**Kick-off memo: toy camera quadcopter**

Our toy retailers want a ready-to-fly quadcopter for beginners, with a tilting camera that sends its picture to a phone. Owners will fly it in living rooms and gardens, and they will hit things.

We are a toy maker that moulds its own plastics and places its own circuit boards. Our toolroom builds moulds with side slides but no collapsing cores. The final line works by hand with straight screwdrivers and small presses, and cannot solder.

Needs and targets:

- 100,000 a year.
- At most 370 x 370 x 145 mm standing on the floor, guards included, to suit the carton.
- Take-off mass under 250 g. The camera is the only payload.
- 0.27 h (16 minutes) of hover on one charge, drawing 25 W in all.
- At half charge, total lift at least 1.15 times the weight.
- A 3.7 V battery pack that the owner changes without tools and cannot load the wrong way round. It is charged off the aircraft by our USB lead: 4.2 V, 0.8 A, with a keyed two-blade plug, blades 5 mm apart.
- The camera tilts in flight from level to at least 70 degrees down, and the picture stays free of the rotors' shake.
- When the aircraft drifts into a flat wall, leaning up to 20 degrees towards it, no blade touches the wall.
- It survives tumbles from 1 m onto a lawn. The owner can change a propeller or a guard with one small screwdriver.
- Lights that can be seen from below at dusk.
- Use at 0 to 40 °C, including damp air.
- It works with our 2.4 GHz hand transmitter.

**Design reasoning**

## What the brief means in numbers

- **Energy:** 25 W x 0.27 h / 3.7 V = 1.82 Ah. A 2,200 mAh pouch cell of 41 g covers it with a sixth in hand.
- **Mass:** my first estimate is 180 g. Adding up the pieces and wires gives about 208 g, so I work lift at 208 g: 2.04 N, or about 0.5 N a rotor.
- **Tumble:** I take ten times the weight, 20 N, sideways at one propeller. From 1 m that means stopping over about 100 mm, which turf alone won't give, so a drop test must set the load before guard and shaft are settled.

## Four choices that set the layout

| Question | Taken | Alternative | Why it loses |
|---|---|---|---|
| Rotor | 147 mm, geared | 147 mm on the motor's own shaft | 6.4 mN m / 0.64 mN m per A + 0.17 = 10 A, against the motor's usual 2.2 A |
| | | 75 mm, direct | ideal hover power goes as 1/diameter, so it doubles |
| Camera | hung under the belly | in the nose | only 16 mm lies between battery bay and nose; the camera is 26 mm deep |
| Battery | drawer from the rear | belly hatch | the camera mount covers the front 21 mm of the pack |
| Guard | outward arc of about 115 degrees | full ring | 2.5 g more each, 10 g in all, which takes hover past 25 W; the open inward side overrules this before release |

A rotor of about 165 mm would also fit the carton and save a tenth of the power, but it needs longer arms and guards. With the arcs and without it, I estimate 4 x 1.95 A x 2.7 V = 21 W for the motors and 4 W for the rest. That is 25 W with no margin, so the target isn't shown to be met; the heavier guards reopen the question.

The rotors stand 165 mm apart in a square, which leaves 17.6 mm between blade tips.

## Getting 0.5 N from a toy motor

Each rotor has a coreless 8.5 x 20 mm motor. An 11-tooth pinion drives a 68-tooth gear of module 0.3, 6.18 to 1.

| | Hover | Full power |
|---|---|---|
| Rotor speed | 5,050 rpm | 6,300 rpm |
| Torque needed | 6.4 mN m | 10 mN m |
| Motor current | 1.95 A | 3 A |
| Torque at the gear before losses | 1.78 x 0.64 x 6.18 = 7.0 mN m | 2.83 x 0.64 x 6.18 = 11.2 mN m |
| Lift, estimated | 0.50 N | 0.78 N on a fresh cell, 0.67 N at half charge |

The board limits each motor to 3 A, so a stalled motor loads the teeth no more than full power does: 1.8 mN m / 1.65 mm = 1.1 N. The knock when a blade stops dead comes on top and is to be tested.

Eleven teeth would be undercut, so the pinion's profile is shifted by +0.35 and the gear's by -0.35. The centre distance stays at 11.85 mm.

Mesh depends on that distance. Motor and bearings therefore sit in one carrier of glass-filled nylon, not in the soft shells. Two 2 x 5 x 2 mm bearings stand 20.4 mm apart, centre to centre. The tumble load bends the 2 mm shaft at the upper bearing: 20 N x 18.5 mm / 0.77 mm³ = 480 MPa. Soft 420 steel would stay bent, so the shaft is hardened.

## Blades, walls and guards

Straight ahead, the rim reaches 8.6 mm beyond the blade tips but lies 18 mm below them. The rim touches a wall first up to a lean of atan(8.6/18) = 25 degrees.

The spokes are 2.7 mm wide and 2.8 mm deep. A 20 N blow straight down on the rim, shared by all three, gives 6.7 N x 66 mm / 2.8 mm³ = 158 MPa on their rounded section, which is beyond polypropylene. The guard is the piece that gives way, so it comes off with one screw. The brief wants it to survive, though, so before release the whole guard and its fixing to the arm must be made to take this blow within the 25 MPa or so of an impact-grade polypropylene, even where one spoke bears most of it.

## A camera that hangs quietly

The camera's case turns on a 9.9 mm trunnion in a drum. The servo's spline fits closer than the trunnion, so it carries the camera's 0.2 N at rest; in a knock the trunnion takes over after 0.1 mm. At most 20 g at 10 mm needs 2 mN m; the servo gives 8 mN m continuously.

Four hollow silicone dampers, estimated at 0.3 N/mm each, carry about 20 g. The resonance is √(1,200/0.020)/2π = 39 Hz, against 84 Hz from the rotors in hover. The tilt axis is 32 mm above the floor and the lens barrel sweeps 22.4 mm, so it clears the floor by 9.6 mm.

## A pack that goes in one way

The pack slides in on its nose and a sprung tongue latches it. Two ribs in the bay's mouth run in grooves that are open at the nose and shut at the tail, so an upside-down or reversed pack stops at the mouth. The pack's two-blade plug also takes the USB lead.

## Pieces, materials and processes

| Pieces | Material | Process, and what it asks |
|---|---|---|
| Shells, guards, skids, propellers | PP | injection moulding; 0.8 mm shell skin; a slide forms the bay's mouth |
| Carrier | PA6-GF30 | injection moulding; the halves must line up closely, since the sleeve is formed in one and the lower bearing's seat in the other |
| Pinion | PA6 | injection moulding; bore pin and teeth in one half |
| Gear, hub adapter | acetal | injection moulding |
| Rotor shaft | stainless steel 420 | cold headed, hardened, ground |
| Bay cover, pack, camera case, arm, mount plates, caps | ABS | injection moulding; slides or split jaws for clip fingers |
| Light lenses | PC | injection moulding, polished cavity |
| Dampers, board grommets | silicone | moulded, stretched off the core |
| Pads; latch guard | foam; ABS sheet | die cut |
| Boards | FR4 | placed and reflowed; pinned headers soldered afterwards |

At 100,000 a year every plastic piece but the flat latch guard earns its own mould.

**Bought:** motors, bearings, servo, 2 MP camera module, cell, switch, connectors and screws.

## Wires without soldering on the line

Motor and light leads run inside the arms and end in plugs on the flight board. Where a lead is soldered, as at the light boards, switch and battery socket, it reaches the line with that joint made. The cell's path carries 13 A at most, through connectors rated at 15 A. Three leads hang in a loop from the camera to a socket in the belly, with slack for the whole tilt.

## Order of assembly and service

1. Lenses, light boards, switch and battery socket go into the lower shell. The bay cover traps the last two.
2. Four tested drives drop in, each held by one screw.
3. The flight board goes on with its grommets and the leads are plugged in.
4. The upper shell closes with eight screws from below.
5. The finished camera unit takes two screws, placed outboard of its drum where a straight driver reaches, and one plug.
6. Skids, guards, propellers and caps follow, then the pack.

To change a propeller, the owner lifts the cap with a fingernail and undoes one screw. Pips on cowl and blade match each propeller to its rotor.

## Check against the brief

- **Size:** met, 330 x 330 x 129 mm against 370 x 370 x 145 mm.
- **Mass under 250 g:** met by estimate with the arcs, about 208 g; to be added up again with the heavier guards.
- **16 minutes at 25 W:** the 25 W will be missed, because the guards must become heavier than the full ring. The 16 minutes are to be tested; the cell allows at most 2.2 x 3.7 / 0.27 = 30 W for that long.
- **Lift at half charge:** 4 x 0.67 / 2.04 = 1.31 with the arcs; to be tested. The heavier guards may bring the weight to 4 x 0.67 / 1.15 = 2.33 N at most, or 237 g.
- **Tool-free, keyed 3.7 V pack on our lead:** met; the ribs stand 1.6 mm high where the pack has 0.3 mm of play, and the blades are 5 mm apart. A charge takes at least 2.2 / 0.8 = 2.75 h.
- **Tilt:** met, level to 80 degrees down, where 70 is asked.
- **Steady picture:** to be tested; damper stiffness is an estimate.
- **Wall at 20 degrees:** to be tested; at first touch the blades clear the wall by 8.6 cos 20° - 18 sin 20°, just under 2 mm, and the guard then flexes. The new guard called for below must keep them apart under load too.
- **Tumbles from 1 m:** missed by the guards, which by the sum above bend for good or break; the rest is to be tested.
- **One screwdriver:** met, one 1.4 mm screw for each propeller or guard.
- **Lights:** one behind a clear lens under each arm; brightness at dusk to be tested.
- **Damp and heat:** to be tested on the press fits.
- **Cold:** not shown at 0 °C. The polypropylene must be an impact grade, and lift and flying time need measuring with a cold cell.
- **Transmitter and phone:** 2.4 GHz radio on the flight board, Wi-Fi on the camera's board; both links to be tested.

The arcs leave the inward sides of the rotors open to a finger or a chair leg, which I can't accept in a toy. Before release a guard at blade height must keep both out all the way round. It will weigh more than the full ring and take hover past 25 W, so rotor size, power and lift must be worked out again. None of these changes is in the model yet: it still has the open arcs, with their weak spokes and present fixing, and the 147 mm rotors chosen with them.

Two points stay open. The brushed motors hover close to their usual current, so their life needs a test, and the retailers must say how many flying hours they expect. The drives have no seals against grit; before release the 8 mm drain under each gear needs a mesh, and the bearings need shields, which make them 2.5 mm wide, so their seats must be 0.5 mm deeper.

design.py (build123d, millimetres) builds the pieces and their assembly, and ends with product, the parts list, where each made piece names the folder of its shop programs. Its other words: bodies: what moves as one, the first standing still; joins: how the copies of a body hold; joints: a tree, each at 0 in the pose drawn; holds_by: the pair that keeps a setting, or hand, or load; couples: gears, screws, belts and cables; cables: drawn only; order: each copy with the way it comes from, and how far; show: about six seconds of the product at work; yearly: how many are made in a year; spec: the ratings, loads, sizes and flows of such a product; drives: what moves each axis; tools: tool points with their payload; balances: it walks, flies, swims or balances; tolerances: datums, sizes and fits that matter, by piece. Part 1 of 3:

FILE: design.py
"""Geared toy camera quadcopter. The front is -y. Heights of the airframe count from the seam between its shells."""
import math
from bisect import bisect
from functools import cache

from build123d import *


# Airframe
SEAM = 83  # above the floor
ROTOR_XY = 82.5
REACH = ROTOR_XY * math.sqrt(2)  # from the middle to a rotor's axis
ARMS = (-45, 45, 135, 225)  # front left, rear left, rear right, front right
HANDS = (-1, 1, -1, 1)  # 1: anticlockwise from above
SKIN, WALL, RIB, DRAFT = 0.8, 1.0, 0.9, 0.75
WAIST = 36.3
# One side of an arm at the seam: along the arm, across it, and where that section meets the ridge
OUTLINE = [(30.7, 21.7, 5), (39, 18.1, 20), (51, 15, 40), (68, 11.5, 63), (84, 9.2, 82), (92, 8.8, 91.5), (98, 10.1, 98.5),
           (108.5, 14, 109), (117, 15.6, 115), (124, 14.5, 118), (130.5, 9.7, 120), (133.8, 0, 121.5)]
# By distance from the middle: height or depth of the ridge, and fullness of the section (2 is an ellipse)
CROWN = [(0, 26.2, 2.5), (20, 24.7, 2.5), (40, 20.6, 2.5), (60, 16.3, 2.5), (80, 13, 2.6), (98, 10.8, 2.9), (110, 8.8, 3.4), (122, 7.8, 3.5), (140, 7.6, 3.5)]
BELLY = [(0, 19.3, 4), (25, 19, 4), (45, 16.8, 3.4), (65, 12.6, 2.9), (85, 9.2, 2.9), (94, 9.6, 2.9), (104, 13.6, 3.3), (114, 14.8, 3.3), (124, 14.5, 3.2), (140, 14, 3.2)]
LEAN = 0.04  # draft of the skin at the seam
SHUT_OFF = 4  # draft where the halves of a mould shut on each other
BLANK_R = 1  # corners of what is die cut
SCREW, PILOT, CLEAR, BOSS, WELL = 1.7, 1.3, 1.9, 3.5, 3.6
SMALL_SCREW, SMALL_PILOT, SMALL_CLEAR, SMALL_BOSS = 1.4, 1.1, 1.6, 3.0
SHELL_SCREWS = [(40, 12), (89.5, 4)]  # along the arm, height of the joint
SIDE_RIBS = [(47, 15.9), (62, 12.6), (77, 10.1)]  # along the arm, half width there
ROOF_RIBS, ROOF_RIB = [(54, 14.4), (70, 11.5)], 0.6  # along the arm, lower edge; thickness

# Pod, about the rotor's axis, x outward
MODULE, PINION_TEETH, GEAR_TEETH, SHIFT, BACKLASH, DEDENDUM = 0.3, 11, 68, 0.35, 0.08, 1.4
MOTOR_X = -MODULE * (PINION_TEETH + GEAR_TEETH) / 2
COWL_FOOT, COWL_TOP, COWL_BLEND = 5, 20.5, 0.8
COWL = [(7.9, 5.6, -1.5, 12.2), (6.0, 4.7, -2.5, 5.0)]  # at foot and top: radius at the motor, at the nose, corner of the gusset
VENTS = [(80, 6.1, 2.2), (-80, 6.1, 2.2), (180, 6.2, 2.8)]  # round the motor: angle, radius, width
VENT_SILL, SHAFT_HOLE, DRAIN = 11.8, 5.6, 8
PIP, PIP_H, PIP_PITCH, COWL_PIP_X, BLADE_PIP_X = 1.2, 0.3, 2.4, MOTOR_X - 1.5, 10  # one pip marks an anticlockwise rotor and its propeller, two a clockwise one
COLLAR_X, COLLAR_IN, COLLAR_OUT, COLLAR_LOW, DECK = 4.3, 8.9, 12.5, 8, 12
GUARD_SCREW, GUARD_PEGS, LUG, PEG, PEG_LONG = (14.4, 0), [(5.8, 10.3), (5.8, -10.3)], 4.2, 2.2, 4
GUARD_SEAT, WELL_SMALL = 4.7, 2.9
HOOK_ANGLE, HOOK_SIDE, HOOK_R, HOOK_W, SILL, HOOK_CATCH, WINDOW_R, WINDOW_W = 110, 3, 13.9, 3.6, 3.2, 3.45, 13.8, 6

# Drive
PLATE_LOW, PLATE_TOP, TOWER_TOP, TOWER_D, TOWER_BORE = -4.4, -3.4, 18, 6.8, 3.8
SLEEVE_TOP, SLEEVE_D, RING_R, RING_HALF, TAB_X, SPOKES = 9, 10.2, 12.4, 98, -20.5, (-61, -20, 20, 61)
MOTOR_D, MOTOR_L, MOTOR_SHAFT, MOTOR_STUB, MOTOR_NOSE, MOTOR_GRIP, MOTOR_BORE = 8.5, 20, 1.0, 5, 3.0, 2.8, 8.42
MOTOR_END = PLATE_TOP + MOTOR_L - 0.4
PINION_W, PINION_BORE, PINION_LEAD = 3.5, 0.95, 0.2
PINION_LIMITS = (-0.04, 0.02)  # of its bore: the widest still grips the motor's shaft when the nylon is damp and warm
GEAR_LOW, GEAR_W, GEAR_RIM, GEAR_HUB = -8, 2.5, 16.8, 4.2
SHAFT_D, SHAFT_LOW, SHAFT_L, KNURL_L, KNURL_FIT = 2, -9.5, 43, 4.5, 0.08
SHAFT_NECK, NECK_L = 1.8, 5.5  # the upper end: its knurl of 0.25 pitch stands 1.93 across, and so passes the bearings
SHAFT_SLIP, END_FLOAT = 0.01, 0.4  # the shaft slides in both inner rings, so that neither the press nor a swelling tower loads the balls
BEARING_D, BEARING_W, INNER_RING, BALL, BALL_CIRCLE = 5, 2, 2.9, 0.8, 3.4  # MR52
ADAPTER_D, ADAPTER_FLATS, ADAPTER_TOP, FLATS_LOW, ADAPTER_COLLAR = 3.6, 2.9, 38.5, 34.2, 4.4

# Propeller
STEM_LOW, STEM_D, HUB_LOW, HUB_TOP, HUB_D, CUP_D, BLADE_Z = 22, 5.8, 33.5, 39.5, 11, 8.5, 36.5
HUB_BOSS, NAIL_NOTCH = 5.3, (3, 0.5)
PROP_R, TIP_R = 73.7, 3
PLANFORM = [(3, 4.0), (10, 6.2), (17, 8.2), (24, 9.15), (32, 8.7), (48, 7.35), (PROP_R, 5.45)]  # radius, half chord
TWIST = [(2, 22, 2.0), (12, 22, 1.7), (24, 20, 1.35), (36, 18, 1.2), (48, 16, 1.1), (62, 15, 1.0), (76, 14, 0.95)]  # radius, angle, thickness
CAMBER, BLADE_EDGE = 0.004, 0.75
CAP_D, CAP_TOP = 10.2, 46
FINGER_L, FINGER_W, FINGER_T, CATCH, FINGER_BARB, SPIGOT = 6, 2.2, 1.1, 4.4, 0.35, 1.4  # a cap holds by two spring fingers, and pulls off with 15 to 20 N

# Guard
RIM_X, RIM_R, RIM_W, SPOKE_W, SPOKE_ANGLE = 2.4, 80.6, 3.2, 2.7, 54.5
GUARD_H, GUARD_RISE, GUARD_TOP = 2.8, 7.6, 19.9

# Skid, above the floor
LEG = [(65, 38, 43, 5.6), (57, 40, 44.4, 6.2), (47, 42.2, 45.8, 6.4), (36, 44.3, 46.9, 6.0), (25, 45.8, 47.6, 5.6), (16, 46.4, 47.9, 5.1), (9, 46.5, 48, 4.8)]  # z, x, y, width
LEG_T, FOOT_T, FOOT_W, SKID_SCREW_Y, TENON, PAD_D = 4, 2, 6, 36.5, (5, 3.6, 5), 9.4
PAD_Z = LEG[0][0] + FOOT_T - SEAM

TRAY_W, TRAY_FRONT, TRAY_END, TRAY_LOW, TRAY_TOP, TRAY_WALL = 38.4, -20, 46.7, -19.9, -5.7, 1.1
TRAY_R = 1.5 * TRAY_WALL  # outside radius of its corners, which leaves half a wall inside
BAY_W, BAY_FRONT, BAY_END, BAY_LOW, BAY_RAIL, BAY_TOP, TUNNEL_Y = 39, -20.2, 39, -21, -14.5, -4.5, 28
CELL, CELL_Y, CELL_LOW, CELL_PAD = (35, 57, 10), 16.6, -16.7, (24, 40, 1.5)
CONTACT_W, CONTACT_H, CONTACT_Z, BLADE_PITCH, PLUG_L = 10, 5, TRAY_TOP - 2.5, 5, 5.4
LATCH_W, LATCH_ROOT, LATCH_END, LATCH_T, LATCH_GAP, BARB_Y, BARB_W, BARB = 10, 24, 44, 1.8, 1.2, 36.2, 6, 0.7  # frees at about 4 N on its pad
LATCH_GUARD, NOSE_LEAD, BAY_LEAD = (19, 22, 0.8), 1, (1.6, 0.6)
KEY_X, KEY_W, KEY_H, KEY_END, KEY_WALL = 12.2, 1.6, 1.6, BAY_END + 0.5, 1.2
COLUMN_X, COLUMN_FRONT, COLUMN_REAR, COVER_T = 24.4, -16.5, 22, 1.2
COLUMNS = [(s * COLUMN_X, y) for s in (-1, 1) for y in (COLUMN_FRONT, COLUMN_REAR)]
SWITCH_AT, SWITCH_Z, SWITCH, SWITCH_LEVER, SWITCH_TRAVEL = (26.8, 8), -17.5, (8.6, 4.4, 4.5), (2, 1.5, 4), 2
KNOB, KNOB_WINGS, KNOB_FLOOR = (3.9, 3.4), 6, SWITCH_Z - 1.3
MOUNT_RESTS, MOUNT_PIN = [(0, -9.5), (0, -19.5)], 2.4
MOUNT_X, MOUNT_EAR = 31.5, 7  # outboard of the camera's drum, where a straight driver reaches
MOUNT_SCREWS = [(s * MOUNT_X, COLUMN_FRONT) for s in (-1, 1)]

# Boards and lights
BOARD, BOARD_Z, BOARD_HOLE, BOARD_CORNER, SMALL_BOARD_CORNER = (48, 42, 0.8), BAY_TOP + 4.1, 4.2, 3, 2
BOARD_POSTS = [(x, y) for x in (-20, 20) for y in (-17, 17)]
GROMMET_D, GROMMET_LIP, GROMMET_SQUEEZE, WIRE_HOLE, PLUG_HEAD, SWITCH_PIN = 6, 1, 0.3, 0.7, 1.3, 3.2
CORNERS = [(1, -1), (1, 1), (-1, 1), (-1, -1)]  # in the order of the arms
MOTOR_SOCKETS = [(12.5 * x, 17 * y, 180 if x > 0 else 0) for x, y in CORNERS]  # x, y, angle
SMALL_SOCKETS = [*[(21 * x, 10 * y, 90) for x, y in CORNERS], (21, 0, 90)]  # four lights, the switch
CAMERA_SOCKET = (0, -11.5, 0)
POWER_SOCKET, AERIAL_PAD, BAROMETER, FOAM = (2.4, -17.3, 0), (-22, 0), (0, 16.5), (7, 7, 4)
XT30, XT30_NOSE, XT30_GRIP, XT30_CUP = (5, 5.2, 5.2, 10.7, 1.8), 5.6, 3.9, 2.6  # its first sizes as for the other families
XH, PICO = (2.5, 4.9, 5.75, 7.0, 1.0), (1.25, 3.0, 3.2, 4.2, 0.5)  # JST XH, Molex PicoBlade: pitch, length over the pitches, width, height, hole
PORT_AT, PORT_Z, PORT_SCREW_X = Rot(0, 0, ARMS[0]) * Pos(45, -8), -12, -7  # the camera's socket in the belly
PORT_BOARD, PORT_BOARD_CORNER, PORT_BOARD_X, PORT_PADS = (16, 6.2, 0.8), 1, -1.8, [(4.4, y) for y in (-1.8, 0, 1.8)]
LENS_U, LENS_L, LENS_W, LENS_SEAT, LENS_DEEP, LENS_SLOPE = 76, 17, 7, -5, 6.8, 10
LIGHT_BOARD, LIGHT_BOARD_X, LIGHT_SCREW_X, LIGHT_PADS = (25, 9, 0.8), -3, -12.4, [(-5.2, 1.1), (-5.2, -1.1)]

# Camera: its own z is the lens's axis, x the tilt axis
TILT_Y, TILT_Z, TILT = COLUMN_FRONT, 32, 20
CASE_W, CASE_H, CASE_FRONT, CASE_BACK, CASE_R, CASE_WALL = 35, 29.4, 10, -8, 3, 1.1
BARREL_D, BARREL_END, BEZEL_D, WINDOW = 28, 18, 25.2, (12, 4.1)
LEAD_D, LEAD_X = 0.7, 8.2
DRUM_D, DRUM_IN, DRUM_OUT, DRUM_CAP, NECK_W, NECK_T, ARM_SCREW_Y = 22, -18, -24.3, 4.2, 14, 4.2, 4.2
DRUM_BORE, TRUNNION_D, TRUNNION_END = 9.5, 9.9, -21
SERVO, SERVO_AXIS, SERVO_TOP, SERVO_COLLAR, SPLINE_D, SPLINE_TEETH = (14, 16, 8.2), 4.1, -16.3, (7.6, 1.7), 3.9, 15
CAMERA_BOARD, CAMERA_BOARD_Z, CAMERA_BOARD_HOLE = (31.5, 26, 0.8), SERVO[2] / 2, 3.2
CASE_SCREWS, CASE_PADS = [(11.5, -9), (-11.5, 9)], [(13.2, 10.5), (-13.2, -10.5)]
VIDEO_SOCKET, SERVO_SOCKET, VIDEO_AERIAL = (7, 6.5, 0), (12, -1.5, 90), (-8.2, 11.6)
SENSOR, SENSOR_LENS, SENSOR_PAD = (8.5, 8.5, 6.2), 7, (8, 4.5, 4)  # OV2640 module, 21 long over its tail
SENSOR_Z, TAIL_W, TAIL_NECK, TAIL_T, TAIL_TURN = BARREL_END - 2 * WALL - SENSOR[2], 12.5, 6, 0.2, -5.8
FPC, FPC_MOUTH, FPC_SLOT, FPC_DEEP = (16.1, 5.6, 2), -4.6, 0.9, 3.4  # Hirose FH12-24S
DAMPER_X, DAMPER_Y, LOBE, TOP_LOBE, MOUNT_T = 20.5, 12, 7, 5.5, 1.2
DAMPERS = [(x, y) for x in (-DAMPER_X, DAMPER_X) for y in (-DAMPER_Y, DAMPER_Y)]
HANGER_Z, MOUNT_Z, HANGER_RIB, DAMPER_D = 52.6, 59, 3, 10.5
RIB_ROOT = MOUNT_T / 2  # radius of the hanger's inside corners
DAMPER_WALL, DAMPER_BALL, DAMPER_FOOT, DAMPER_NECK, DAMPER_LIP = 0.5, 4.4, 7.6, 3.8, 0.8

LOW = (Align.CENTER, Align.CENTER, Align.MIN)
HIGH = (Align.CENTER, Align.CENTER, Align.MAX)
CUT = Mode.SUBTRACT


def tan(degrees):
    return math.tan(math.radians(degrees))


def polar(radius, degrees):
    return radius * math.cos(math.radians(degrees)), radius * math.sin(math.radians(degrees))


class Post(BasePartObject):
    """A drafted round, d across at the height tip and widening toward the height root."""

    def __init__(self, d, tip, root, draft=DRAFT, mode=Mode.ADD):
        high = abs(root - tip)
        base = Plane((0, 0, tip), (1, 0, 0), (0, 0, root - tip))
        make = Solid.make_cone(d / 2, d / 2 + high * tan(draft), high, base) if draft else Solid.make_cylinder(d / 2, high, base)
        super().__init__(make, mode=mode)


class Rib(BasePartObject):
    """A drafted block, x by y at the height tip and widening toward the height root."""

    def __init__(self, x, y, tip, root, draft=DRAFT, radius=0, mode=Mode.ADD):
        grow = abs(root - tip) * tan(draft)
        wide = Face.make_rect(x + 2 * grow, y + 2 * grow, Plane((0, 0, root), (1, 0, 0), (0, 0, tip - root)))
        if radius:
            wide = wide.fillet_2d(radius + grow, wide.vertices())
        way = Vector(0, 0, tip - root)
        super().__init__(Solid.extrude_taper(wide, way, draft) if draft else Solid.extrude(wide, way), mode=mode)


def arms(radius=0):
    return PolarLocations(radius, 4, ARMS[0])


def hook_places():
    return [Rot(0, 0, s * HOOK_ANGLE) * Pos(0, s * HOOK_SIDE) for s in (1, -1)]


def skid_places(y):
    return [(sx * LEG[0][1], sy * y) for sx, sy in CORNERS]


def smooth(rows, column):
    """A smooth function through one column of a table, by its first column."""
    line = Edge.make_spline([Vector(r[0], r[column]) for r in rows], [Vector(1, 0)] * 2, scale=False)
    fine = [line.position_at(k / 300) for k in range(301)]
    steps = [p.X for p in fine]

    def value(x):
        k = min(max(bisect(steps, x), 1), 300)
        a, b = fine[k - 1], fine[k]
        return a.Y + (b.Y - a.Y) * (x - a.X) / (b.X - a.X)

    return value


@cache
def skin(side, wall):
    """The X-shaped body above (1) or below (-1) the seam, less a wall: one side of one arm is lofted, mirrored and patterned."""
    table, rows, lines = CROWN if side > 0 else BELLY, 36, 9
    height, fullness = smooth(table, 1), smooth(table, 2)
    ends = [Vector(1, -1, 0.25).normalized(), Vector(0, -1, 0.15).normalized()]
    rim = Edge.make_spline([Vector(*polar(WAIST, 45)), *map(Vector, OUTLINE)], ends, scale=False)
    grid = []
    for k in range(rows + 1):
        at, way = rim.position_at(k / rows), rim.tangent_at(k / rows)
        ridge, edge = Vector(at.Z, 0), Vector(at.X, at.Y) + Vector(way.Y, -way.X).normalized() * wall
        n, section = fullness(at.X), []
        for j in range(lines + 1):
            up, out = polar(1, 90 * j / lines)
            size = (abs(up) ** n + out**n) ** (-1 / n)
            spot = ridge + (edge - ridge) * (size * out * (1 - LEAN * size * up))
            section.append(Vector(spot.X, spot.Y, side * (height(spot.length) - wall) * size * up))
        grid.append(section)
    curves = [Wire([Edge.make_spline(list(line), parameters=list(range(rows + 1)))]) for line in zip(*grid)]
    flank = Shell.make_loft(curves).face()
    faces = [face.rotate(Axis.Z, angle) for angle in ARMS for face in (flank, flank.mirror(Plane.XZ))]
    seam = Wire([min(face.edges(), key=lambda e: abs(e.center().Z)) for face in faces])
    return Solid(Shell([*faces, Face(seam)]))


# ---------------------------------------------------------------- shells

def cowl_outline(motor_r, nose_r, corner_x, corner_y, wall):
    with BuildSketch() as outline:
        with BuildLine():
            back = CenterArc((MOTOR_X, 0), motor_r, 82, 196)
            nose = CenterArc((0, 0), nose_r, -80, 160)
            Polyline(back @ 1, (corner_x, -corner_y), nose @ 0)
            Polyline(nose @ 1, (corner_x, corner_y), back @ 0)
        make_face()
        if wall:
            offset(amount=-1.05 * wall, kind=Kind.INTERSECTION)
    return outline.face()


def pod_top(wall):
    """The cowl over motor and tower, and the round deck that the guard's collar clasps."""
    foot, top = (cowl_outline(*row, wall) for row in COWL)
    shoulder = COWL_TOP - (wall or COWL_BLEND)
    with BuildPart() as pod:
        loft([Pos(0, 0, COWL_FOOT - wall) * foot, Pos(0, 0, shoulder) * top], ruled=True)
        if not wall:  # the rounded rim
            loft([Pos(0, 0, shoulder + up) * cowl_outline(*COWL[1], COWL_BLEND - out) for out, up in ((COWL_BLEND, 0), polar(COWL_BLEND, 40), (0.1, COWL_BLEND))])
        with Locations((COLLAR_X, 0)):
            Post(2 * (COLLAR_IN - 0.3 - wall), DECK - wall, COWL_FOOT + 0.5 - wall, 2)
        with Locations(GUARD_SCREW, *GUARD_PEGS):
            Post(LUG + 0.3 + 2 * wall, COWL_FOOT - 2, DECK + 1, mode=CUT)
    return pod.part


@cache
def upper_form(wall):
    with BuildPart() as form:
        add(skin(1, wall))
        with arms(REACH):
            add(pod_top(wall))
    return form.part


def pod_windows():
    """Vents and shaft hole of the cowl, and the two windows that the carrier's hooks catch in."""
    with BuildPart() as windows:
        for angle, radius, width in VENTS:
            with Locations(Pos(MOTOR_X, 0) * Rot(0, 0, angle) * Pos(radius + 1.4, 0)):
                Rib(5, width, VENT_SILL, COWL_TOP + 1, 1, 0.45 * width)
        Post(SHAFT_HOLE, COWL_TOP - 2, COWL_TOP + 1)
        with Locations(*[place * Pos(WINDOW_R + 2, 0) for place in hook_places()]):
            Rib(4, WINDOW_W, SILL, COLLAR_LOW + 1, 2, 0.4)
    return windows.part


def guard_holes():
    with BuildPart() as holes:
        with Locations(*GUARD_PEGS):
            Post(PEG + 0.1, COLLAR_LOW - PEG_LONG - 2.5, COLLAR_LOW + 0.5, 0.5)
        with Locations(GUARD_SCREW):
            Post(SMALL_BOSS, 0, COLLAR_LOW + 0.5, 0.55)
    return holes.part


def pip_count(hand):
    return 1 if hand > 0 else 2


def make_upper_shell():
    with BuildPart() as inside:  # one arm's bosses and ribs
        for u, joint in SHELL_SCREWS:
            with Locations((u, 0)):
                Post(BOSS - 0.1, joint, CROWN[0][1], 0.55)
        for u, edge in ROOF_RIBS:
            with Locations((u, 0)):
                Rib(ROOF_RIB, WAIST, edge, CROWN[0][1], 0.55)
        with Locations((REACH, 0)):
            with Locations(*GUARD_PEGS):
                Post(LUG - 0.2, 0, COLLAR_LOW)  # these press the carrier's ring down
            with Locations(GUARD_SCREW):
                Post(GUARD_SEAT - 0.2, 0, COLLAR_LOW)
            with Locations((MOTOR_X + 2.3, 0)):
                Post(2, MOTOR_END + 0.3, COWL_TOP)  # keeps the motor from creeping out of mesh
    with BuildPart() as room:
        add(upper_form(SKIN))
        with arms():
            add(inside.part, mode=CUT)
    with BuildPart() as holes:
        with Locations((REACH, 0)):
            add([pod_windows(), guard_holes()])
        for u, joint in SHELL_SCREWS:  # cored up to the skin, so that it doesn't sink
            with Locations((u, 0)):
                Post(PILOT, smooth(CROWN, 1)(u) - SKIN - 0.1, joint - 1, 0)
    with BuildPart() as shell:
        add(upper_form(0))
        with arms(REACH):  # seats of the guard
            with Locations(*GUARD_PEGS):
                Post(LUG - 0.1, COLLAR_LOW, 2)
            with Locations(GUARD_SCREW):
                Post(GUARD_SEAT + 0.1, COLLAR_LOW, 2)
        for angle, hand in zip(ARMS, HANDS):
            with Locations(Rot(0, 0, angle) * Pos(REACH + COWL_PIP_X, 0)), GridLocations(0, PIP_PITCH, 1, pip_count(hand)):
                Post(PIP, COWL_TOP + PIP_H, COWL_TOP - 0.1, 20)
        add(room.part, mode=CUT)
        with arms():
            add(holes.part, mode=CUT)
    return shell.part


@cache
def lower_form(wall):
    with BuildPart() as pads:
        with Locations((0, (BAY_FRONT - 1.3 + BAY_END) / 2)):  # floor of the battery bay
            Rib(BAY_W + 3 - 2 * wall, BAY_END - BAY_FRONT + 1.3 - 2 * wall, BAY_LOW + wall, -9, 1)
        with Locations(*skid_places((LEG[0][2] + SKID_SCREW_Y) / 2)):
            Rib(PAD_D - 2 * wall, PAD_D + LEG[0][2] - SKID_SCREW_Y - 2 * wall, PAD_Z + wall, -7, 3, PAD_D / 2 - 0.2 - wall)
    with BuildPart() as form:
        add(skin(-1, wall))
        add(pads.part)
    return form.part


def bay_tunnel():
    """The mouth of the battery bay, with a lead-in on its sill."""
    (long, deep), floor = BAY_LEAD, BAY_LOW + WALL
    with BuildPart() as tunnel:
        with Locations(Location((0, 0, (floor + BAY_TOP) / 2), (-90, 0, 0))):
            Rib(BAY_W + 0.7, BAY_TOP - floor + 0.04, TUNNEL_Y, TRAY_END + 2, 0.55)
        with BuildSketch(Plane.YZ):
            Polygon((BAY_END - long, floor), (BAY_END, floor - deep), (TRAY_END + 2, floor - deep - 0.1), (TRAY_END + 2, floor), align=None)
        extrude(amount=BAY_W / 2, both=True)
    return tunnel.part


def bay_keys():
    """Two ribs in the mouth: they stop a pack that is upside down or back first"""
    with BuildPart() as keys:
        with BuildSketch(Plane.XY.offset(BAY_LOW + 0.2)):
            with Locations((-KEY_X, 0), (KEY_X, 0)):
                half, nose = KEY_W / 2, BAY_END - 0.3
                Polygon((-half, TUNNEL_Y), (half, TUNNEL_Y), (half - 0.1, nose - 1), (half - 0.35, nose), (0.35 - half, nose), (0.1 - half, nose - 1), align=None)
        extrude(amount=WALL - 0.2 + KEY_H)
    return keys.part


def belly_holes():
    """What the underside shows: screw wells, light windows, drains, the switch's slot and the camera's socket"""
    with BuildPart() as arm:
        for u, joint in SHELL_SCREWS:
            with Locations((u, 0)):
                Post(WELL, joint - WALL, BAY_LOW, 0.55)
                Post(CLEAR, joint + 0.5, joint - 2, 0)
        with Locations((LENS_U, 0)):
            Rib(LENS_L + 0.2, LENS_W + 0.2, LENS_SEAT + 0.5, -16, radius=LENS_W / 2 - 0.3)
        with Locations((REACH + 3, 0)):
            Post(DRAIN, -12, -16)
        with Locations((REACH, 0)), Locations(GUARD_SCREW):
            Post(WELL_SMALL, -WALL, -16, 0.55)
            Post(SMALL_CLEAR, 0.5, -2, 0)
    with BuildPart() as holes:
        with arms():
            add(arm.part)
        with Locations(*skid_places(LEG[0][2])):
            Rib(TENON[0] + 0.1, TENON[1] + 0.1, PAD_Z + TENON[2] + 0.3, PAD_Z - 1, 0.55, TENON[1] / 2 - 0.1)
        with Locations(*skid_places(SKID_SCREW_Y)):
            Post(PILOT, PAD_Z + 6, PAD_Z - 1, 0)
        with Locations(*MOUNT_SCREWS):
            Post(PILOT, MOUNT_Z - SEAM + 7.5, MOUNT_Z - SEAM + 0.5, 0)
        with Locations(SWITCH_AT):
            Rib(KNOB[1] + 0.6, KNOB[0] + SWITCH_TRAVEL + 0.7, KNOB_FLOOR + 0.5, BAY_LOW)
        with Locations(PORT_AT):
            Rib(2 * PICO[0] + PICO[1] + 0.5, PICO[2] + 0.5, PORT_Z + 0.5, BAY_LOW, 2)
        with Locations((0, BARB_Y - 1.5)):
            Rib(BARB_W + 1, 3.4, BAY_LOW + WALL + 0.3, BAY_LOW - 1)  # the battery's latch catches here
    return holes.part


def make_lower_shell():
    floor = BAY_LOW - 2
    with BuildPart() as inside:  # one arm's ribs, wells and seats
        for u, half in SIDE_RIBS:
            with Locations((u, half - 1.2), (u, 1.2 - half)):
                Rib(RIB, 4.4, 0, floor)
        for u, joint in SHELL_SCREWS:
            with Locations((u, 0)):
                Post(WELL + 2 * RIB + 2 * joint * tan(DRAFT), 0, floor)
        with Locations((LENS_U, 0)):
            Rib(LENS_L + 0.2 + 2 * WALL, LENS_W + 0.2 + 2 * WALL, LENS_SEAT, floor, radius=LENS_W / 2 + 0.7)
            with Locations((LIGHT_SCREW_X, 0)):
                Post(SMALL_BOSS, LENS_SEAT + WALL, floor)
        with Locations((REACH, 0)):
            with Locations((TAB_X, 0)):
                Post(BOSS, 0, floor)
            with Locations(GUARD_SCREW):
                Post(WELL_SMALL + 2 * RIB, 0, floor)
            with Locations((MOTOR_X, 0)):
                Post(2, PLATE_TOP - MOTOR_STUB - 0.5, floor)  # keeps the pinion from creeping off its shaft
            for angle in SPOKES:
                with Locations(Rot(0, 0, angle) * Pos(RING_R + 2.2, 0)):
                    Rib(6, WALL, PLATE_LOW, floor)  # ledge under the carrier's ring
                    with Locations((1.4, 0)):
                        Rib(5, WALL - 0.1, -1, floor)  # its shoulder centres the ring
    with BuildPart() as middle:  # walls of the bay, columns, sockets of skids and switch
        with Locations((0, (BAY_FRONT - WALL + TRAY_END) / 2)):
            Rib(BAY_W + 2.8, TRAY_END - BAY_FRONT + WALL, BAY_TOP, floor, 0.55)
        with Locations(*COLUMNS):
            Post(BOSS, BAY_TOP, floor)
        with Locations(*MOUNT_SCREWS):
            Post(BOSS, MOUNT_Z - SEAM + 7.5 + WALL, floor)
        with Locations(*[(math.copysign(COLUMN_X - 2.5, x), y) for x, y in COLUMNS]):
            Rib(3, RIB, BAY_TOP - 1, floor)
        with Locations(*skid_places(LEG[0][2])):
            Rib(TENON[0] + 2.2, TENON[1] + 2.2, PAD_Z + TENON[2] + 1.2, floor, radius=1)
        with Locations(*skid_places(SKID_SCREW_Y)):
            Post(BOSS, PAD_Z + 7, floor)
        with Locations(SWITCH_AT):
            Rib(KNOB_WINGS + 2.2, SWITCH[0] + 2.2, SWITCH_Z + SWITCH[2] - 0.5, floor)
        with Locations(*[(s * (CONTACT_W / 2 + 1), BAY_FRONT - 4.6) for s in (-1, 1)]):
            Rib(1.4, 4, CONTACT_Z + CONTACT_H / 2, floor, 0.55)  # these take the push on the battery socket
        with Locations(PORT_AT):
            Rib(2 * PICO[0] + PICO[1] + 2.3, PICO[2] + 2.5, PORT_Z, floor)
            with Locations((PORT_SCREW_X, 0)):
                Post(SMALL_BOSS + 1, PORT_Z, floor)
    with BuildPart() as pockets:
        with Locations((0, (BAY_FRONT + TUNNEL_Y + 1) / 2 + 0.1)):
            Rib(BAY_W, TUNNEL_Y + 1 - BAY_FRONT - 0.2, BAY_LOW + WALL, BAY_TOP + 1, 0.55)
        with Locations((0, (COLUMN_FRONT + COLUMN_REAR) / 2)):  # between the columns the side walls are low rails
            Rib(BAY_W + 4, COLUMN_REAR - COLUMN_FRONT - 6, BAY_RAIL, BAY_TOP + 1, 3)
        with Locations((0, BAY_FRONT - 0.5)):
            Rib(CONTACT_W + 0.1, 3, CONTACT_Z - CONTACT_H / 2, BAY_TOP + 1)
        with Locations(SWITCH_AT):
            Rib(SWITCH[1] + 0.2, SWITCH[0] + 0.2, SWITCH_Z, SWITCH_Z + SWITCH[2])
            Rib(KNOB_WINGS + 0.4, KNOB[0] + SWITCH_TRAVEL + 0.8, KNOB_FLOOR, SWITCH_Z + SWITCH[2])
        with Locations(PORT_AT * Pos(PORT_SCREW_X, 0)):
            Post(SMALL_PILOT, PORT_Z - 3.8, PORT_Z + 1, 0)
        with Locations(*COLUMNS):
            Post(PILOT, BAY_TOP - 6.5, BAY_TOP + 1, 0)
        with arms(LENS_U + LIGHT_SCREW_X):
            Post(SMALL_PILOT, LENS_SEAT - 4.5, LENS_SEAT + 2, 0)
        with arms(REACH + TAB_X):
            Post(PILOT, -6.2, 1, 0)
    with BuildPart() as proud:  # what stands above the seam and locates the upper shell
        for u, half in SIDE_RIBS:
            with Locations((u, half - 2.2), (u, 2.2 - half)):
                Rib(RIB - 0.1, 1.8, 1.5, 0, 1.5)
        for u, joint in SHELL_SCREWS:
            with Locations((u, 0)):
                Post(WELL + 2 * RIB, joint, 0)
    with BuildPart() as room:
        add(lower_form(SKIN))
        with arms():
            add(inside.part, mode=CUT)
        add(middle.part, mode=CUT)
    with BuildPart() as shell:
        add(lower_form(0))
        with Locations(*MOUNT_SCREWS):
            Post(BOSS, MOUNT_Z + MOUNT_T - SEAM, -14)  # carries the camera
        with Locations(*[(math.copysign((MOUNT_X + BAY_W / 2) / 2, x), y) for x, y in MOUNT_SCREWS]):
            Rib(MOUNT_X - BAY_W / 2, RIB, MOUNT_Z + MOUNT_T - SEAM + 0.3, -14)
        with Locations(*MOUNT_RESTS):
            Post(MOUNT_PIN + 1, MOUNT_Z + MOUNT_T - SEAM, BAY_LOW + 0.5, 3)
            Post(MOUNT_PIN, MOUNT_Z - SEAM, MOUNT_Z + MOUNT_T - SEAM)
        with Locations(SWITCH_AT):
            Rib(KNOB_WINGS + 2.3, SWITCH[0] + 2.3, KNOB_FLOOR - WALL, SWITCH_Z + 3.5, radius=0.8)
        add(room.part, mode=CUT)
        with arms():
            add(proud.part)
        add([pockets.part, bay_tunnel(), belly_holes()], mode=CUT)
        add(bay_keys())
    return shell.part


# ---------------------------------------------------------------- rotor

def blade_station(radius, angle):
    """The plane of one blade section: x along the chord, toward the leading edge of an anticlockwise rotor."""
    return Plane((radius, 0, BLADE_Z), (0, *polar(1, angle)), (1, 0, 0))


def blade_span(radius):
    return 2 + 1.1 * smooth(PLANFORM, 1)(radius)


def finger_windows(bore, top, floor):
    """Two openings from below, on +x and -x, under whose upper edge a cap's fingers catch"""
    inner, outer, catch = bore - FINGER_T - FINGER_BARB, bore + FINGER_BARB + 0.12, top - CATCH
    with BuildPart() as pair:
        Post(2 * outer, catch, floor, 0.55)
        Post(2 * inner - 0.1, floor, catch, 0.55, mode=CUT)
        Rib(3 * outer, FINGER_W + 0.4, catch, floor, 0.55, mode=Mode.INTERSECT)
    return pair.part


def cap_fingers(bore, top):
    """Under a cap's rim: two spring fingers on +x and -x, with lead-in, barb and the ramp by which they let go, and two arcs that centre it"""
    neck, barb, catch, tip = bore - 0.05, bore + FINGER_BARB, top - CATCH + 0.05, top - FINGER_L
    inner, crest = neck - FINGER_T, catch - (barb - neck)
    with BuildPart() as arcs:
        Post(2 * neck - 0.1, top - SPIGOT, top, 2)
        Post(2 * inner, top - SPIGOT, top, 0, mode=CUT)
        Rib(3 * bore, FINGER_W + 2, top, top - SPIGOT, mode=CUT)
    with BuildPart() as fingers:
        with BuildSketch(Plane.XZ):
            Polygon((inner, top), (inner + 0.06, tip), (neck - 0.15, tip), (barb, crest - 0.3), (barb, crest), (neck, catch), (neck, top), align=None)
        revolve(axis=Axis.Z)
        Rib(3 * bore, FINGER_W - 0.1, tip, top, 0.55, mode=Mode.INTERSECT)
        add(arcs.part)
    return fingers.part


@cache
def propeller_form():
    """Anticlockwise from above."""
    with BuildPart() as blade:
        for radius, angle, thick in TWIST:
            half = blade_span(radius)
            sag = CAMBER * half**2 * 2
            with BuildSketch(blade_station(radius, angle)):
                with BuildLine():
                    back = ThreePointArc((-half, BLADE_EDGE / 2 - sag), (0, thick / 2), (half, BLADE_EDGE / 2 - sag))
                    face = ThreePointArc((-half, -BLADE_EDGE / 2 - sag), (0, -thick / 2), (half, -BLADE_EDGE / 2 - sag))
                    Line(back @ 0, face @ 0)
                    Line(back @ 1, face @ 1)
                make_face()
        loft()
        with BuildSketch(Plane.XY.offset(BLADE_Z)) as plan:
            with BuildLine():
                lead = Spline(*PLANFORM)
                trail = Spline(*[(r, -half) for r, half in PLANFORM])
                Line(lead @ 0, trail @ 0)
                Line(lead @ 1, trail @ 1)
            make_face()
            fillet(plan.vertices().group_by(Axis.X)[-1], TIP_R)
        extrude(amount=10, both=True, mode=Mode.INTERSECT)
    with BuildPart() as propeller:
        Post(HUB_D - 0.1, HUB_TOP, BLADE_Z, 1)
        Post(HUB_D - 0.1, HUB_LOW, BLADE_Z, 1)
        Post(STEM_D - 0.2, STEM_LOW, HUB_LOW)
        with PolarLocations(0, 2):
            add(blade.part)
        Post(CUP_D, HUB_TOP - CATCH - 0.3, HUB_TOP, 0.55, mode=CUT)
        Post(HUB_BOSS, ADAPTER_TOP + WALL, HUB_TOP - CATCH - 0.3)
        add([adapter_stem(0.1), Rot(0, 0, 90) * finger_windows(CUP_D / 2, HUB_TOP, HUB_LOW - 0.5)], mode=CUT)
        Post(SMALL_CLEAR, ADAPTER_TOP, HUB_TOP, 0, mode=CUT)
        with Locations((0, HUB_D / 2), (0, -HUB_D / 2)):  # a nail lifts the cap here
            Rib(NAIL_NOTCH[0], 4, HUB_TOP - NAIL_NOTCH[1], HUB_TOP, 10, mode=CUT)
    return propeller.part


def blade_pips(hand):
    """Under both roots, as many as on the cowl of the rotor that this propeller belongs on"""
    with BuildPart() as pips:
        with PolarLocations(BLADE_PIP_X, 2), GridLocations(PIP_PITCH, 0, pip_count(hand), 1):
            Post(PIP, BLADE_Z - TWIST[1][2] / 2 - 1.5 * PIP_H, BLADE_Z, 10)
    return pips.part


def make_propeller_a():
    """Anticlockwise from above."""
    with BuildPart() as propeller:
        add([propeller_form(), blade_pips(1)])
    return propeller.part


def make_propeller_b():
    """Clockwise from above."""
    with BuildPart() as propeller:
        add(propeller_form())
        mirror(about=Plane.XZ, mode=Mode.REPLACE)
        add(blade_pips(-1))
    return propeller.part


def make_cap():
    radius, bore, dome = CAP_D / 2, CUP_D / 2 - 0.05 - FINGER_T, CAP_TOP - CAP_D / 2
    with BuildPart() as cap:
        with BuildSketch(Plane.XZ):
            with BuildLine():
                Polyline((bore - 0.04, dome + 0.6), (bore, HUB_TOP), (radius + 0.04, HUB_TOP), (radius, dome))
                CenterArc((0, dome), radius, 0, 90)
                inner = CenterArc((0, dome + 0.6), bore - 0.04, 0, 90)
                Line(inner @ 1, (0, CAP_TOP))
            make_face()
        revolve(axis=Axis.Z)
        add(cap_fingers(CUP_D / 2, HUB_TOP))
    return cap.part


def adapter_stem(play):
    """The round stem with two drive flats"""
    with BuildPart() as stem:
        Post(ADAPTER_D + play, ADAPTER_TOP, STEM_LOW, 0.55)
        with Locations(*[(0, s * ((ADAPTER_FLATS + play) / 2 + 1.07)) for s in (1, -1)]):
            Rib(6, 2, FLATS_LOW + 2 * play, ADAPTER_TOP + 1, 0.55, mode=CUT)
    return stem.part


def make_adapter():
    """Sleeves the shaft up to the propeller's hub, and is pressed on until it meets the shaft's end"""
    end = SHAFT_LOW + SHAFT_L
    with BuildPart() as adapter:
        add(adapter_stem(0))
        Post(ADAPTER_COLLAR - 0.1, TOWER_TOP + 0.4, STEM_LOW)
        Post(INNER_RING, TOWER_TOP, TOWER_TOP + 0.4, 60)  # bears on the inner ring alone
        chamfer(adapter.edges().group_by(Axis.Z)[-1], 0.2)
        Post(SHAFT_NECK - KNURL_FIT, end, TOWER_TOP, 0, mode=CUT)
        Post(SHAFT_NECK - KNURL_FIT, end - NECK_L + 0.6, end - NECK_L + 0.2, 19, mode=CUT)
        Post(SHAFT_D, end - NECK_L + 0.2, TOWER_TOP, 0, mode=CUT)
        Post(SHAFT_D, TOWER_TOP + 0.25, TOWER_TOP, 25, mode=CUT)
        Post(SMALL_PILOT, end, ADAPTER_TOP, 0, mode=CUT)
    return adapter.part


def make_shaft():
    """Knurled at both ends; the necked one goes first through the bearings"""
    seat, shoulder = SHAFT_D - SHAFT_SLIP, SHAFT_L - NECK_L
    with BuildPart() as shaft:
        Cylinder(seat / 2, shoulder - 0.3, align=LOW)
        with Locations((0, 0, shoulder - 0.3)):
            Cone(seat / 2, SHAFT_NECK / 2, 0.3, align=LOW)
        Post(SHAFT_NECK, SHAFT_L, shoulder, 0)
        ends = shaft.edges().filter_by(GeomType.CIRCLE).sort_by(Axis.Z)
        chamfer([ends[0], ends[-1]], 0.2)
    return shaft.part


def teeth(count, shift):
    """An involute outline of 20 degrees, with a tooth on +x."""
    pitch = MODULE * count / 2
    base, tip, root = pitch * math.cos(math.radians(20)), pitch + MODULE * (1 + shift), pitch - MODULE * (DEDENDUM - shift)
    involute = lambda r: math.degrees(math.tan(math.acos(base / r)) - math.acos(base / r))
    thick = MODULE * (math.pi / 2 + 2 * shift * tan(20)) - BACKLASH / 2
    half = lambda r: math.degrees(thick / 2 / pitch) + involute(pitch) - involute(max(r, base))
    start, step = max(root, base), 360 / count
    with BuildSketch() as outline:
        with BuildLine():
            for k in range(count):
                for s in (-1, 1):
                    ThreePointArc(*[polar(r, k * step + s * half(r)) for r in (start, (start + tip) / 2, tip)])
                    if root < base:
                        Line(*[polar(r, k * step + s * half(r)) for r in (root, base)])
                Line(polar(tip, k * step - half(tip)), polar(tip, k * step + half(tip)))
                Line(polar(root, k * step + half(root)), polar(root, (k + 1) * step - half(root)))
        make_face()
    return outline.sketch


def make_gear():
    """Pressed on flush with the shaft's end"""
    middle, nose = GEAR_LOW + GEAR_W / 2, PLATE_LOW - END_FLOAT
    with BuildPart() as gear:
        extrude(Pos(0, 0, GEAR_LOW) * teeth(GEAR_TEETH, -SHIFT), amount=GEAR_W, dir=(0, 0, 1))
        Post(GEAR_RIM, middle + RIB / 2, GEAR_LOW + GEAR_W, 3, mode=CUT)
        Post(GEAR_RIM, middle - RIB / 2, GEAR_LOW, 3, mode=CUT)
        Post(GEAR_HUB, SHAFT_LOW, middle)
        Post(GEAR_HUB, nose - 0.4, middle)
        Post(INNER_RING, nose, nose - 0.4, 55)  # in flight it bears on the inner ring alone
        with PolarLocations(5.6, 5):
            Post(3.8, GEAR_LOW, PLATE_LOW, 0, mode=CUT)
        Post(SHAFT_D - KNURL_FIT, SHAFT_LOW, nose, 0, mode=CUT)
        Post(SHAFT_D - KNURL_FIT, nose - 0.25, nose, 30, mode=CUT)
    return gear.part


def make_pinion():
    with BuildPart() as pinion:
        extrude(teeth(PINION_TEETH, SHIFT), amount=PINION_W, dir=(0, 0, 1))
        Post(PINION_BORE, 0, PINION_W, 0, mode=CUT)
        Post(PINION_BORE, PINION_LEAD, 0, 45, mode=CUT)
    return pinion.part


def make_carrier():
    """Holds motor and bearings at the gears' centre distance; glass-filled, so that damp and the motor's heat leave both seats tight"""
    with BuildPart() as hook:
        with BuildSketch(Plane.XZ):
            Polygon((HOOK_R - 0.3, PLATE_LOW), (HOOK_R + 0.55, PLATE_LOW), (HOOK_R + 0.7, HOOK_CATCH), (HOOK_R + 1.5, HOOK_CATCH), (HOOK_R + 1.45, HOOK_CATCH + 0.4),
                    (HOOK_R + 0.6, HOOK_CATCH + 1.5), (HOOK_R - 0.1, HOOK_CATCH + 1.3), align=None)
        extrude(amount=HOOK_W, both=True)
        Rib(40, HOOK_W, SILL + 2, PLATE_LOW, mode=Mode.INTERSECT)
        with Locations((HOOK_R / 2 + 0.3, 0)):
            Rib(HOOK_R - 0.2, HOOK_W - 0.4, PLATE_TOP + 0.4, PLATE_LOW)
    with BuildPart() as relief:  # above its seat the motor's bore is drafted, and three crush ribs keep the can upright
        Post(MOTOR_D + 0.04, PLATE_TOP + MOTOR_GRIP, SLEEVE_TOP, 0.55)
        with PolarLocations(MOTOR_D / 2, 3):
            Box(2, 0.8, 2 * MOTOR_L, mode=CUT)
    with BuildPart() as carrier:
        with BuildSketch(Plane.XZ):
            Polygon((RING_R - 0.1, PLATE_LOW), (RING_R + 0.9, PLATE_LOW), (RING_R + 0.8, 0), (RING_R, 0), align=None)
        revolve(axis=Axis.Z, revolution_arc=RING_HALF)
        mirror(about=Plane.XZ)
        with Locations(*[Rot(0, 0, s * RING_HALF) * Pos(RING_R, 0) for s in (1, -1)]):
            Rib(4, 0.4, PLATE_LOW, 1, 1, mode=CUT)
        with Locations((RING_R, 0)):
            Rib(4, WELL_SMALL + 2 * RIB + 0.5, PLATE_LOW, 1, 1, mode=CUT)  # straddles the well of the guard's screw
        Post(TOWER_D, TOWER_TOP, PLATE_LOW, 0.6)
        with Locations(*[Rot(0, 0, angle) * Pos((RING_R + 3.4) / 2, 0) for angle in SPOKES]):
            Rib(RING_R - 2.6, RIB, -0.8, PLATE_LOW)
        with Locations((MOTOR_X / 2 + 0.7, 0)):
            Rib(4.5, RIB, SLEEVE_TOP - 1, PLATE_LOW)
        with Locations(*hook_places()):
            add(hook.part)
        with Locations((MOTOR_X, 0)):
            Post(SLEEVE_D, SLEEVE_TOP, PLATE_LOW)
        with Locations((TAB_X + 1.4, 0)):
            Rib(7.2, 4.6, WALL, 0, radius=2.1)
        with Locations((TAB_X, 0)):
            Post(CLEAR, 0, WALL, 0, mode=CUT)
        with Locations((MOTOR_X, 0)):
            Post(MOTOR_BORE, PLATE_TOP, SLEEVE_TOP, 0, mode=CUT)
            Post(MOTOR_BORE, SLEEVE_TOP - 0.5, SLEEVE_TOP, 25, mode=CUT)
            add(relief.part, mode=CUT)
            Post(5.3, PLATE_LOW, PLATE_TOP, mode=CUT)
            with Locations((-MOTOR_D / 2, 0)):
                Rib(3, 2, WALL + 1, SLEEVE_TOP, mode=CUT)  # lets the sleeve spring, and passes the leads
        Post(TOWER_BORE, PLATE_LOW, TOWER_TOP, 0.55, mode=CUT)
        for floor, mouth in ((PLATE_LOW + BEARING_W, PLATE_LOW), (TOWER_TOP - BEARING_W, TOWER_TOP)):
            Post(BEARING_D - 0.04, floor, mouth, 0, mode=CUT)
            Post(BEARING_D - 0.04, mouth + math.copysign(0.3, floor - mouth), mouth, 25, mode=CUT)
    return carrier.part


# ---------------------------------------------------------------- guard and skid

def guard_slab(top, bottom):
    """The shallow cone that spokes and rim lie in, between two depths under its top."""
    drop = RIM_R * tan(GUARD_RISE)
    with BuildPart() as slab:
        with BuildSketch(Plane.XZ):
            Polygon((4, GUARD_TOP - drop + 4 * tan(GUARD_RISE) - top), (2 * RIM_R, GUARD_TOP + drop - top),
                    (2 * RIM_R, GUARD_TOP + drop - bottom), (4, GUARD_TOP - drop + 4 * tan(GUARD_RISE) - bottom), align=None)
        revolve(axis=Axis.Z)
    return Pos(RIM_X, 0) * Rot(0, 0, 180) * slab.part

def make_guard():
    with BuildPart() as frame:
        with BuildSketch() as plan:
            with Locations((RIM_X, 0)):
                Circle(RIM_R)
                Circle(RIM_R - RIM_W, mode=CUT)
            with Locations((COLLAR_X + COLLAR_OUT - 1.5, 0)):
                Rectangle(RIM_X + RIM_R - COLLAR_X - COLLAR_OUT, SPOKE_W, align=(Align.MIN, Align.CENTER))
            for (x, y), s in zip(GUARD_PEGS, (1, -1)):
                with Locations(Pos(x, y) * Rot(0, 0, s * SPOKE_ANGLE)):
                    Rectangle(RIM_R - 11.2, SPOKE_W, align=(Align.MIN, Align.CENTER))
                    with Locations((0, s * (SPOKE_W / 2 + RIM_R))):
                        Rectangle(3 * RIM_R, 2 * RIM_R, mode=CUT)
            on = lambda r: [v for v in plan.vertices() if abs(math.hypot(v.X - RIM_X, v.Y) - r) < 0.01 and abs(v.Y) > 0.5]
            fillet([v for v in on(RIM_R - RIM_W) if abs(v.Y) < SPOKE_W], 5.5)
            fillet([v for v in on(RIM_R - RIM_W) if abs(v.Y) > RIM_R / 2], 2)
            fillet([v for v in on(RIM_R) if abs(v.Y) > RIM_R / 2], 2.8)
        extrude(amount=2 * GUARD_TOP)
        add(guard_slab(0, GUARD_H), mode=Mode.INTERSECT)
        upright = lambda e: abs((e @ 0).X - (e @ 1).X) + abs((e @ 0).Y - (e @ 1).Y) < 0.01
        fillet([e for e in frame.edges() if not upright(e) and e.center().X > COLLAR_X + COLLAR_OUT], 0.9)
    with BuildPart() as guard:
        with BuildSketch(Plane.XY.offset(COLLAR_LOW)):
            with Locations((COLLAR_X, 0)):
                Circle(COLLAR_OUT)
                Circle(COLLAR_IN, mode=CUT)
            with Locations((GUARD_PEGS[0][0], 0)):
                Rectangle(RIM_R, RIM_R, align=(Align.MAX, Align.CENTER), mode=CUT)
            with Locations(GUARD_SCREW, *GUARD_PEGS):
                Circle(LUG / 2)
        extrude(amount=DECK - COLLAR_LOW)
        add(frame.part)
        with Locations(*GUARD_PEGS):
            Post(PEG, COLLAR_LOW - PEG_LONG + 0.3, COLLAR_LOW, 0.55)
            Post(PEG - 0.4, COLLAR_LOW - PEG_LONG, COLLAR_LOW - PEG_LONG + 0.3, 33)
            Post(1.8, DECK - 2.5, DECK + 1, 2, mode=CUT)
        with Locations(GUARD_SCREW):
            Post(SMALL_BOSS - 0.15, 0.3, COLLAR_LOW, 0.55)  # takes the screw from below
            Post(SMALL_PILOT, 6, 0, 0, mode=CUT)
            Post(1.8, DECK - 2.5, DECK + 1, 2, mode=CUT)
    return guard.part


def make_skid():
    (top, top_x, top_y, _), (knee, rail_x, rail_y, rail_w) = LEG[0], LEG[-1]
    bend = knee - LEG_T / 2
    with BuildPart() as half:
        for z, x, y, width in LEG:
            with BuildSketch(Plane((x, y, z))):
                Ellipse(width / 2, LEG_T / 2)
        loft()
        revolve(half.faces().sort_by(Axis.Z)[0], Axis((0, rail_y - bend, knee), (-1, 0, 0)), 90)
        extrude(half.faces().filter_by(GeomType.PLANE).sort_by(Axis.Y)[0], amount=rail_y - bend, dir=(0, -1, 0))
        with BuildSketch(Plane((top_x, (top_y + SKID_SCREW_Y) / 2, top))):
            SlotCenterToCenter(top_y - SKID_SCREW_Y, FOOT_W, 90)
            with Locations((0, (SKID_SCREW_Y - top_y) / 2)):
                Circle(CLEAR / 2, mode=CUT)
        extrude(amount=FOOT_T)
        with Locations((top_x, top_y)):
            Rib(*TENON[:2], top + FOOT_T + TENON[2], top + FOOT_T, 0, TENON[1] / 2 - 0.1)
        chamfer(half.faces().sort_by(Axis.Z)[-1].edges(), 0.5)
    with BuildPart() as skid:
        add(half.part)
        mirror(about=Plane.XZ)
    return skid.part


# ---------------------------------------------------------------- battery

def make_battery_tray():
    floor, ledge = TRAY_LOW + TRAY_WALL, CELL_LOW - LATCH_GUARD[2]
    with BuildPart() as tray:
        add(tray_form(0))
        add([tray_form(TRAY_WALL), plug_seat()], mode=CUT)
        with Locations((0, TRAY_FRONT)):  # these hold the plug's flange
            for s in (-1, 1):
                with Locations((s * (CONTACT_W / 2 + 1.5), 3)):
                    Rib(2.6, TRAY_WALL, TRAY_TOP - 1.5, floor - 0.5, 0.55)
                with Locations((s * (CONTACT_W / 2 + 2.25), 1.75)):
                    Rib(TRAY_WALL, 2.5, TRAY_TOP - 1.6, floor - 0.1, 0.55)
        with Locations((0, (LATCH_ROOT - WALL + TRAY_END - 0.6) / 2)):  # kerb round the latch, which its guard lies on
            Rib(LATCH_W + 2 * LATCH_GAP + 2 * KEY_WALL, TRAY_END - 0.6 - LATCH_ROOT + WALL, ledge, floor - 0.1)
        with Locations((0, LATCH_ROOT - WALL - 0.3), (0, CELL_Y - 16)):  # the cell lies on these, the guard and the two channels
            Rib(2 * KEY_X, TRAY_WALL, CELL_LOW, floor - 0.5)
        with Locations(*[(s * KEY_X, (TRAY_FRONT + 0.6 + KEY_END + KEY_WALL) / 2) for s in (-1, 1)]):
            Rib(KEY_W + 1 + 2 * KEY_WALL, KEY_END + KEY_WALL - TRAY_FRONT - 0.6, CELL_LOW, floor - 0.1)
        add([key_grooves(), latch_slot()], mode=CUT)
        with BuildSketch(Plane.YZ):  # the latch's tapered tongue, with its thumb pad
            Polygon((LATCH_ROOT - 0.5, TRAY_LOW), (LATCH_END - 4.5, TRAY_LOW), (LATCH_END - 3.5, TRAY_LOW - 1.1), (LATCH_END - 0.3, TRAY_LOW - 1.1), (LATCH_END, TRAY_LOW),
                    (LATCH_END - 0.05, TRAY_LOW + 0.4), (BARB_Y + 2, TRAY_LOW + 1.2), (LATCH_ROOT - 0.5, TRAY_LOW + LATCH_T), align=None)
        extrude(amount=LATCH_W / 2, both=True)
        with BuildSketch(Plane.YZ):  # its barb
            Polygon((BARB_Y - 3, TRAY_LOW), (BARB_Y - 0.5, TRAY_LOW - BARB - 0.1), (BARB_Y, TRAY_LOW - BARB - 0.1), (BARB_Y, TRAY_LOW), align=None)
        extrude(amount=BARB_W / 2, both=True)
    return tray.part


def tray_form(wall):
    """The tray's outside, less a wall. Its rounded nose leads it over the bay's sill."""
    shrink = 2 * (TRAY_TOP - TRAY_LOW - wall) * tan(DRAFT)
    with BuildPart() as form:
        with Locations((0, (TRAY_END + TRAY_FRONT) / 2)):
            Rib(TRAY_W - shrink - 2 * wall, TRAY_END - TRAY_FRONT - shrink - 2 * wall, TRAY_LOW + wall, TRAY_TOP)
        fillet(form.edges() - form.edges().group_by(Axis.Z)[-1], TRAY_R - wall)
    return form.part


def plug_seat():
    """The notch in the tray's nose"""
    with BuildPart() as seat:
        with Locations((0, TRAY_FRONT)):
            Rib(CONTACT_W + 0.1, 3, CONTACT_Z - CONTACT_H / 2, TRAY_TOP, SHUT_OFF)
    return seat.part


def key_grooves():
    """Open at the nose and shut at the tail"""
    with BuildPart() as grooves:
        with Locations(*[(s * KEY_X, (TRAY_FRONT - 1 + KEY_END) / 2) for s in (-1, 1)]):
            Rib(KEY_W + 1, KEY_END - TRAY_FRONT + 1, CELL_LOW - KEY_WALL, TRAY_LOW - 1, 2)
    return grooves.part


def latch_slot():
    with BuildPart() as slot:
        with Locations((0, (LATCH_ROOT + LATCH_END + LATCH_GAP) / 2)):
            Rib(LATCH_W + 2 * LATCH_GAP, LATCH_END + LATCH_GAP - LATCH_ROOT, TRAY_LOW, CELL_LOW - LATCH_GUARD[2] + 0.1)
    return slot.part


def make_latch_guard():
    """Shuts the latch's slot off from the cell, and stops the tongue"""
    return flat_blank(LATCH_GUARD)


def make_battery_lid():
    length, middle, deep = TRAY_END - TRAY_FRONT, (TRAY_END + TRAY_FRONT) / 2, BAY_LEAD[1]
    with BuildPart() as lip:  # locates it, and gives the cement a lap all round
        with Locations((0, middle)):
            Rib(TRAY_W - 2 * TRAY_WALL - 0.16, length - 2 * TRAY_WALL - 0.16, TRAY_TOP - 0.8, TRAY_TOP, 2, 0.6)
            Rib(TRAY_W - 4 * TRAY_WALL - 0.2, length - 4 * TRAY_WALL - 0.2, TRAY_TOP, TRAY_TOP - 1, 2, mode=CUT)
        with Locations((0, TRAY_FRONT)):
            Rib(CONTACT_W + 3.4, 6, TRAY_TOP, TRAY_TOP - 1, 2, mode=CUT)
    with BuildPart() as lid:
        with BuildSketch(Plane((0, middle, TRAY_TOP))):
            RectangleRounded(TRAY_W, length, TRAY_R)
        extrude(amount=WALL, taper=3)
        with BuildSketch(Plane.YZ.offset(-TRAY_W)):  # lead-in of the nose
            Polygon((TRAY_FRONT, TRAY_TOP + WALL - deep), (TRAY_FRONT + NOSE_LEAD, TRAY_TOP + WALL), (TRAY_FRONT, TRAY_TOP + WALL), align=None)
        extrude(amount=2 * TRAY_W, dir=(1, 0, 0), mode=CUT)
        add(lip.part)
        with Locations((0, TRAY_FRONT + PLUG_L + 0.75)):  # backs the plug, and keeps it off the pouch
            Rib(CONTACT_W, 1.1, CELL_LOW + 3.8, TRAY_TOP, 0.55)
    return lid.part


def make_cell_pad():
    """Holds the cell down on the tray's ribs, and leaves it room to swell"""
    return flat_blank(CELL_PAD)


def make_cell():
    """Pouch cell with its protection board taped to the front end"""
    with BuildPart() as cell:
        Box(*CELL, align=HIGH)
        fillet(cell.edges().filter_by(Axis.Y), 2.5)
        with Locations((0, -CELL[1] / 2 - 0.8, 1.8 - CELL[2])):
            Box(CELL[0] - 5, 1.6, 3.6)
    return cell.part


def contact_body(long):
    """Keyed housing of the two-blade battery connector; its face is y = 0."""
    with BuildPart() as housing:
        Box(CONTACT_W, long, CONTACT_H, align=(Align.CENTER, Align.MIN, Align.CENTER))
        with Locations((0, 1.75, 0)):
            Box(CONTACT_W + 3, 1.1, CONTACT_H)
    return housing.part


def make_battery_plug():
    with BuildPart() as plug:
        add(contact_body(PLUG_L))
        with Locations((-BLADE_PITCH / 2, 0, 0)):
            Box(0.6, 7.6, 3.6, mode=CUT)
        with Locations((BLADE_PITCH / 2, 0, 0)):
            Box(0.6, 7.6, 2.8, mode=CUT)
    return plug.part


def make_battery_socket():
    with BuildPart() as socket:
        add(contact_body(6.8))
        with Locations((BLADE_PITCH / 2, 0, 0)):
            Box(0.6, 7.6, 3.4)
        with Locations((-BLADE_PITCH / 2, 0, 0)):
            Box(0.6, 7.6, 2.6)
    return socket.part


def cover_lead():
    """The lead-in under the cover's rear edge"""
    long, deep = BAY_LEAD
    with BuildPart() as wedge:
        with BuildSketch(Plane.YZ):
            Polygon((TUNNEL_Y - long, BAY_TOP), (TUNNEL_Y + 1, BAY_TOP), (TUNNEL_Y + 1, BAY_TOP + deep), (TUNNEL_Y, BAY_TOP + deep), align=None)
        extrude(amount=BAY_W, both=True)
    return wedge.part
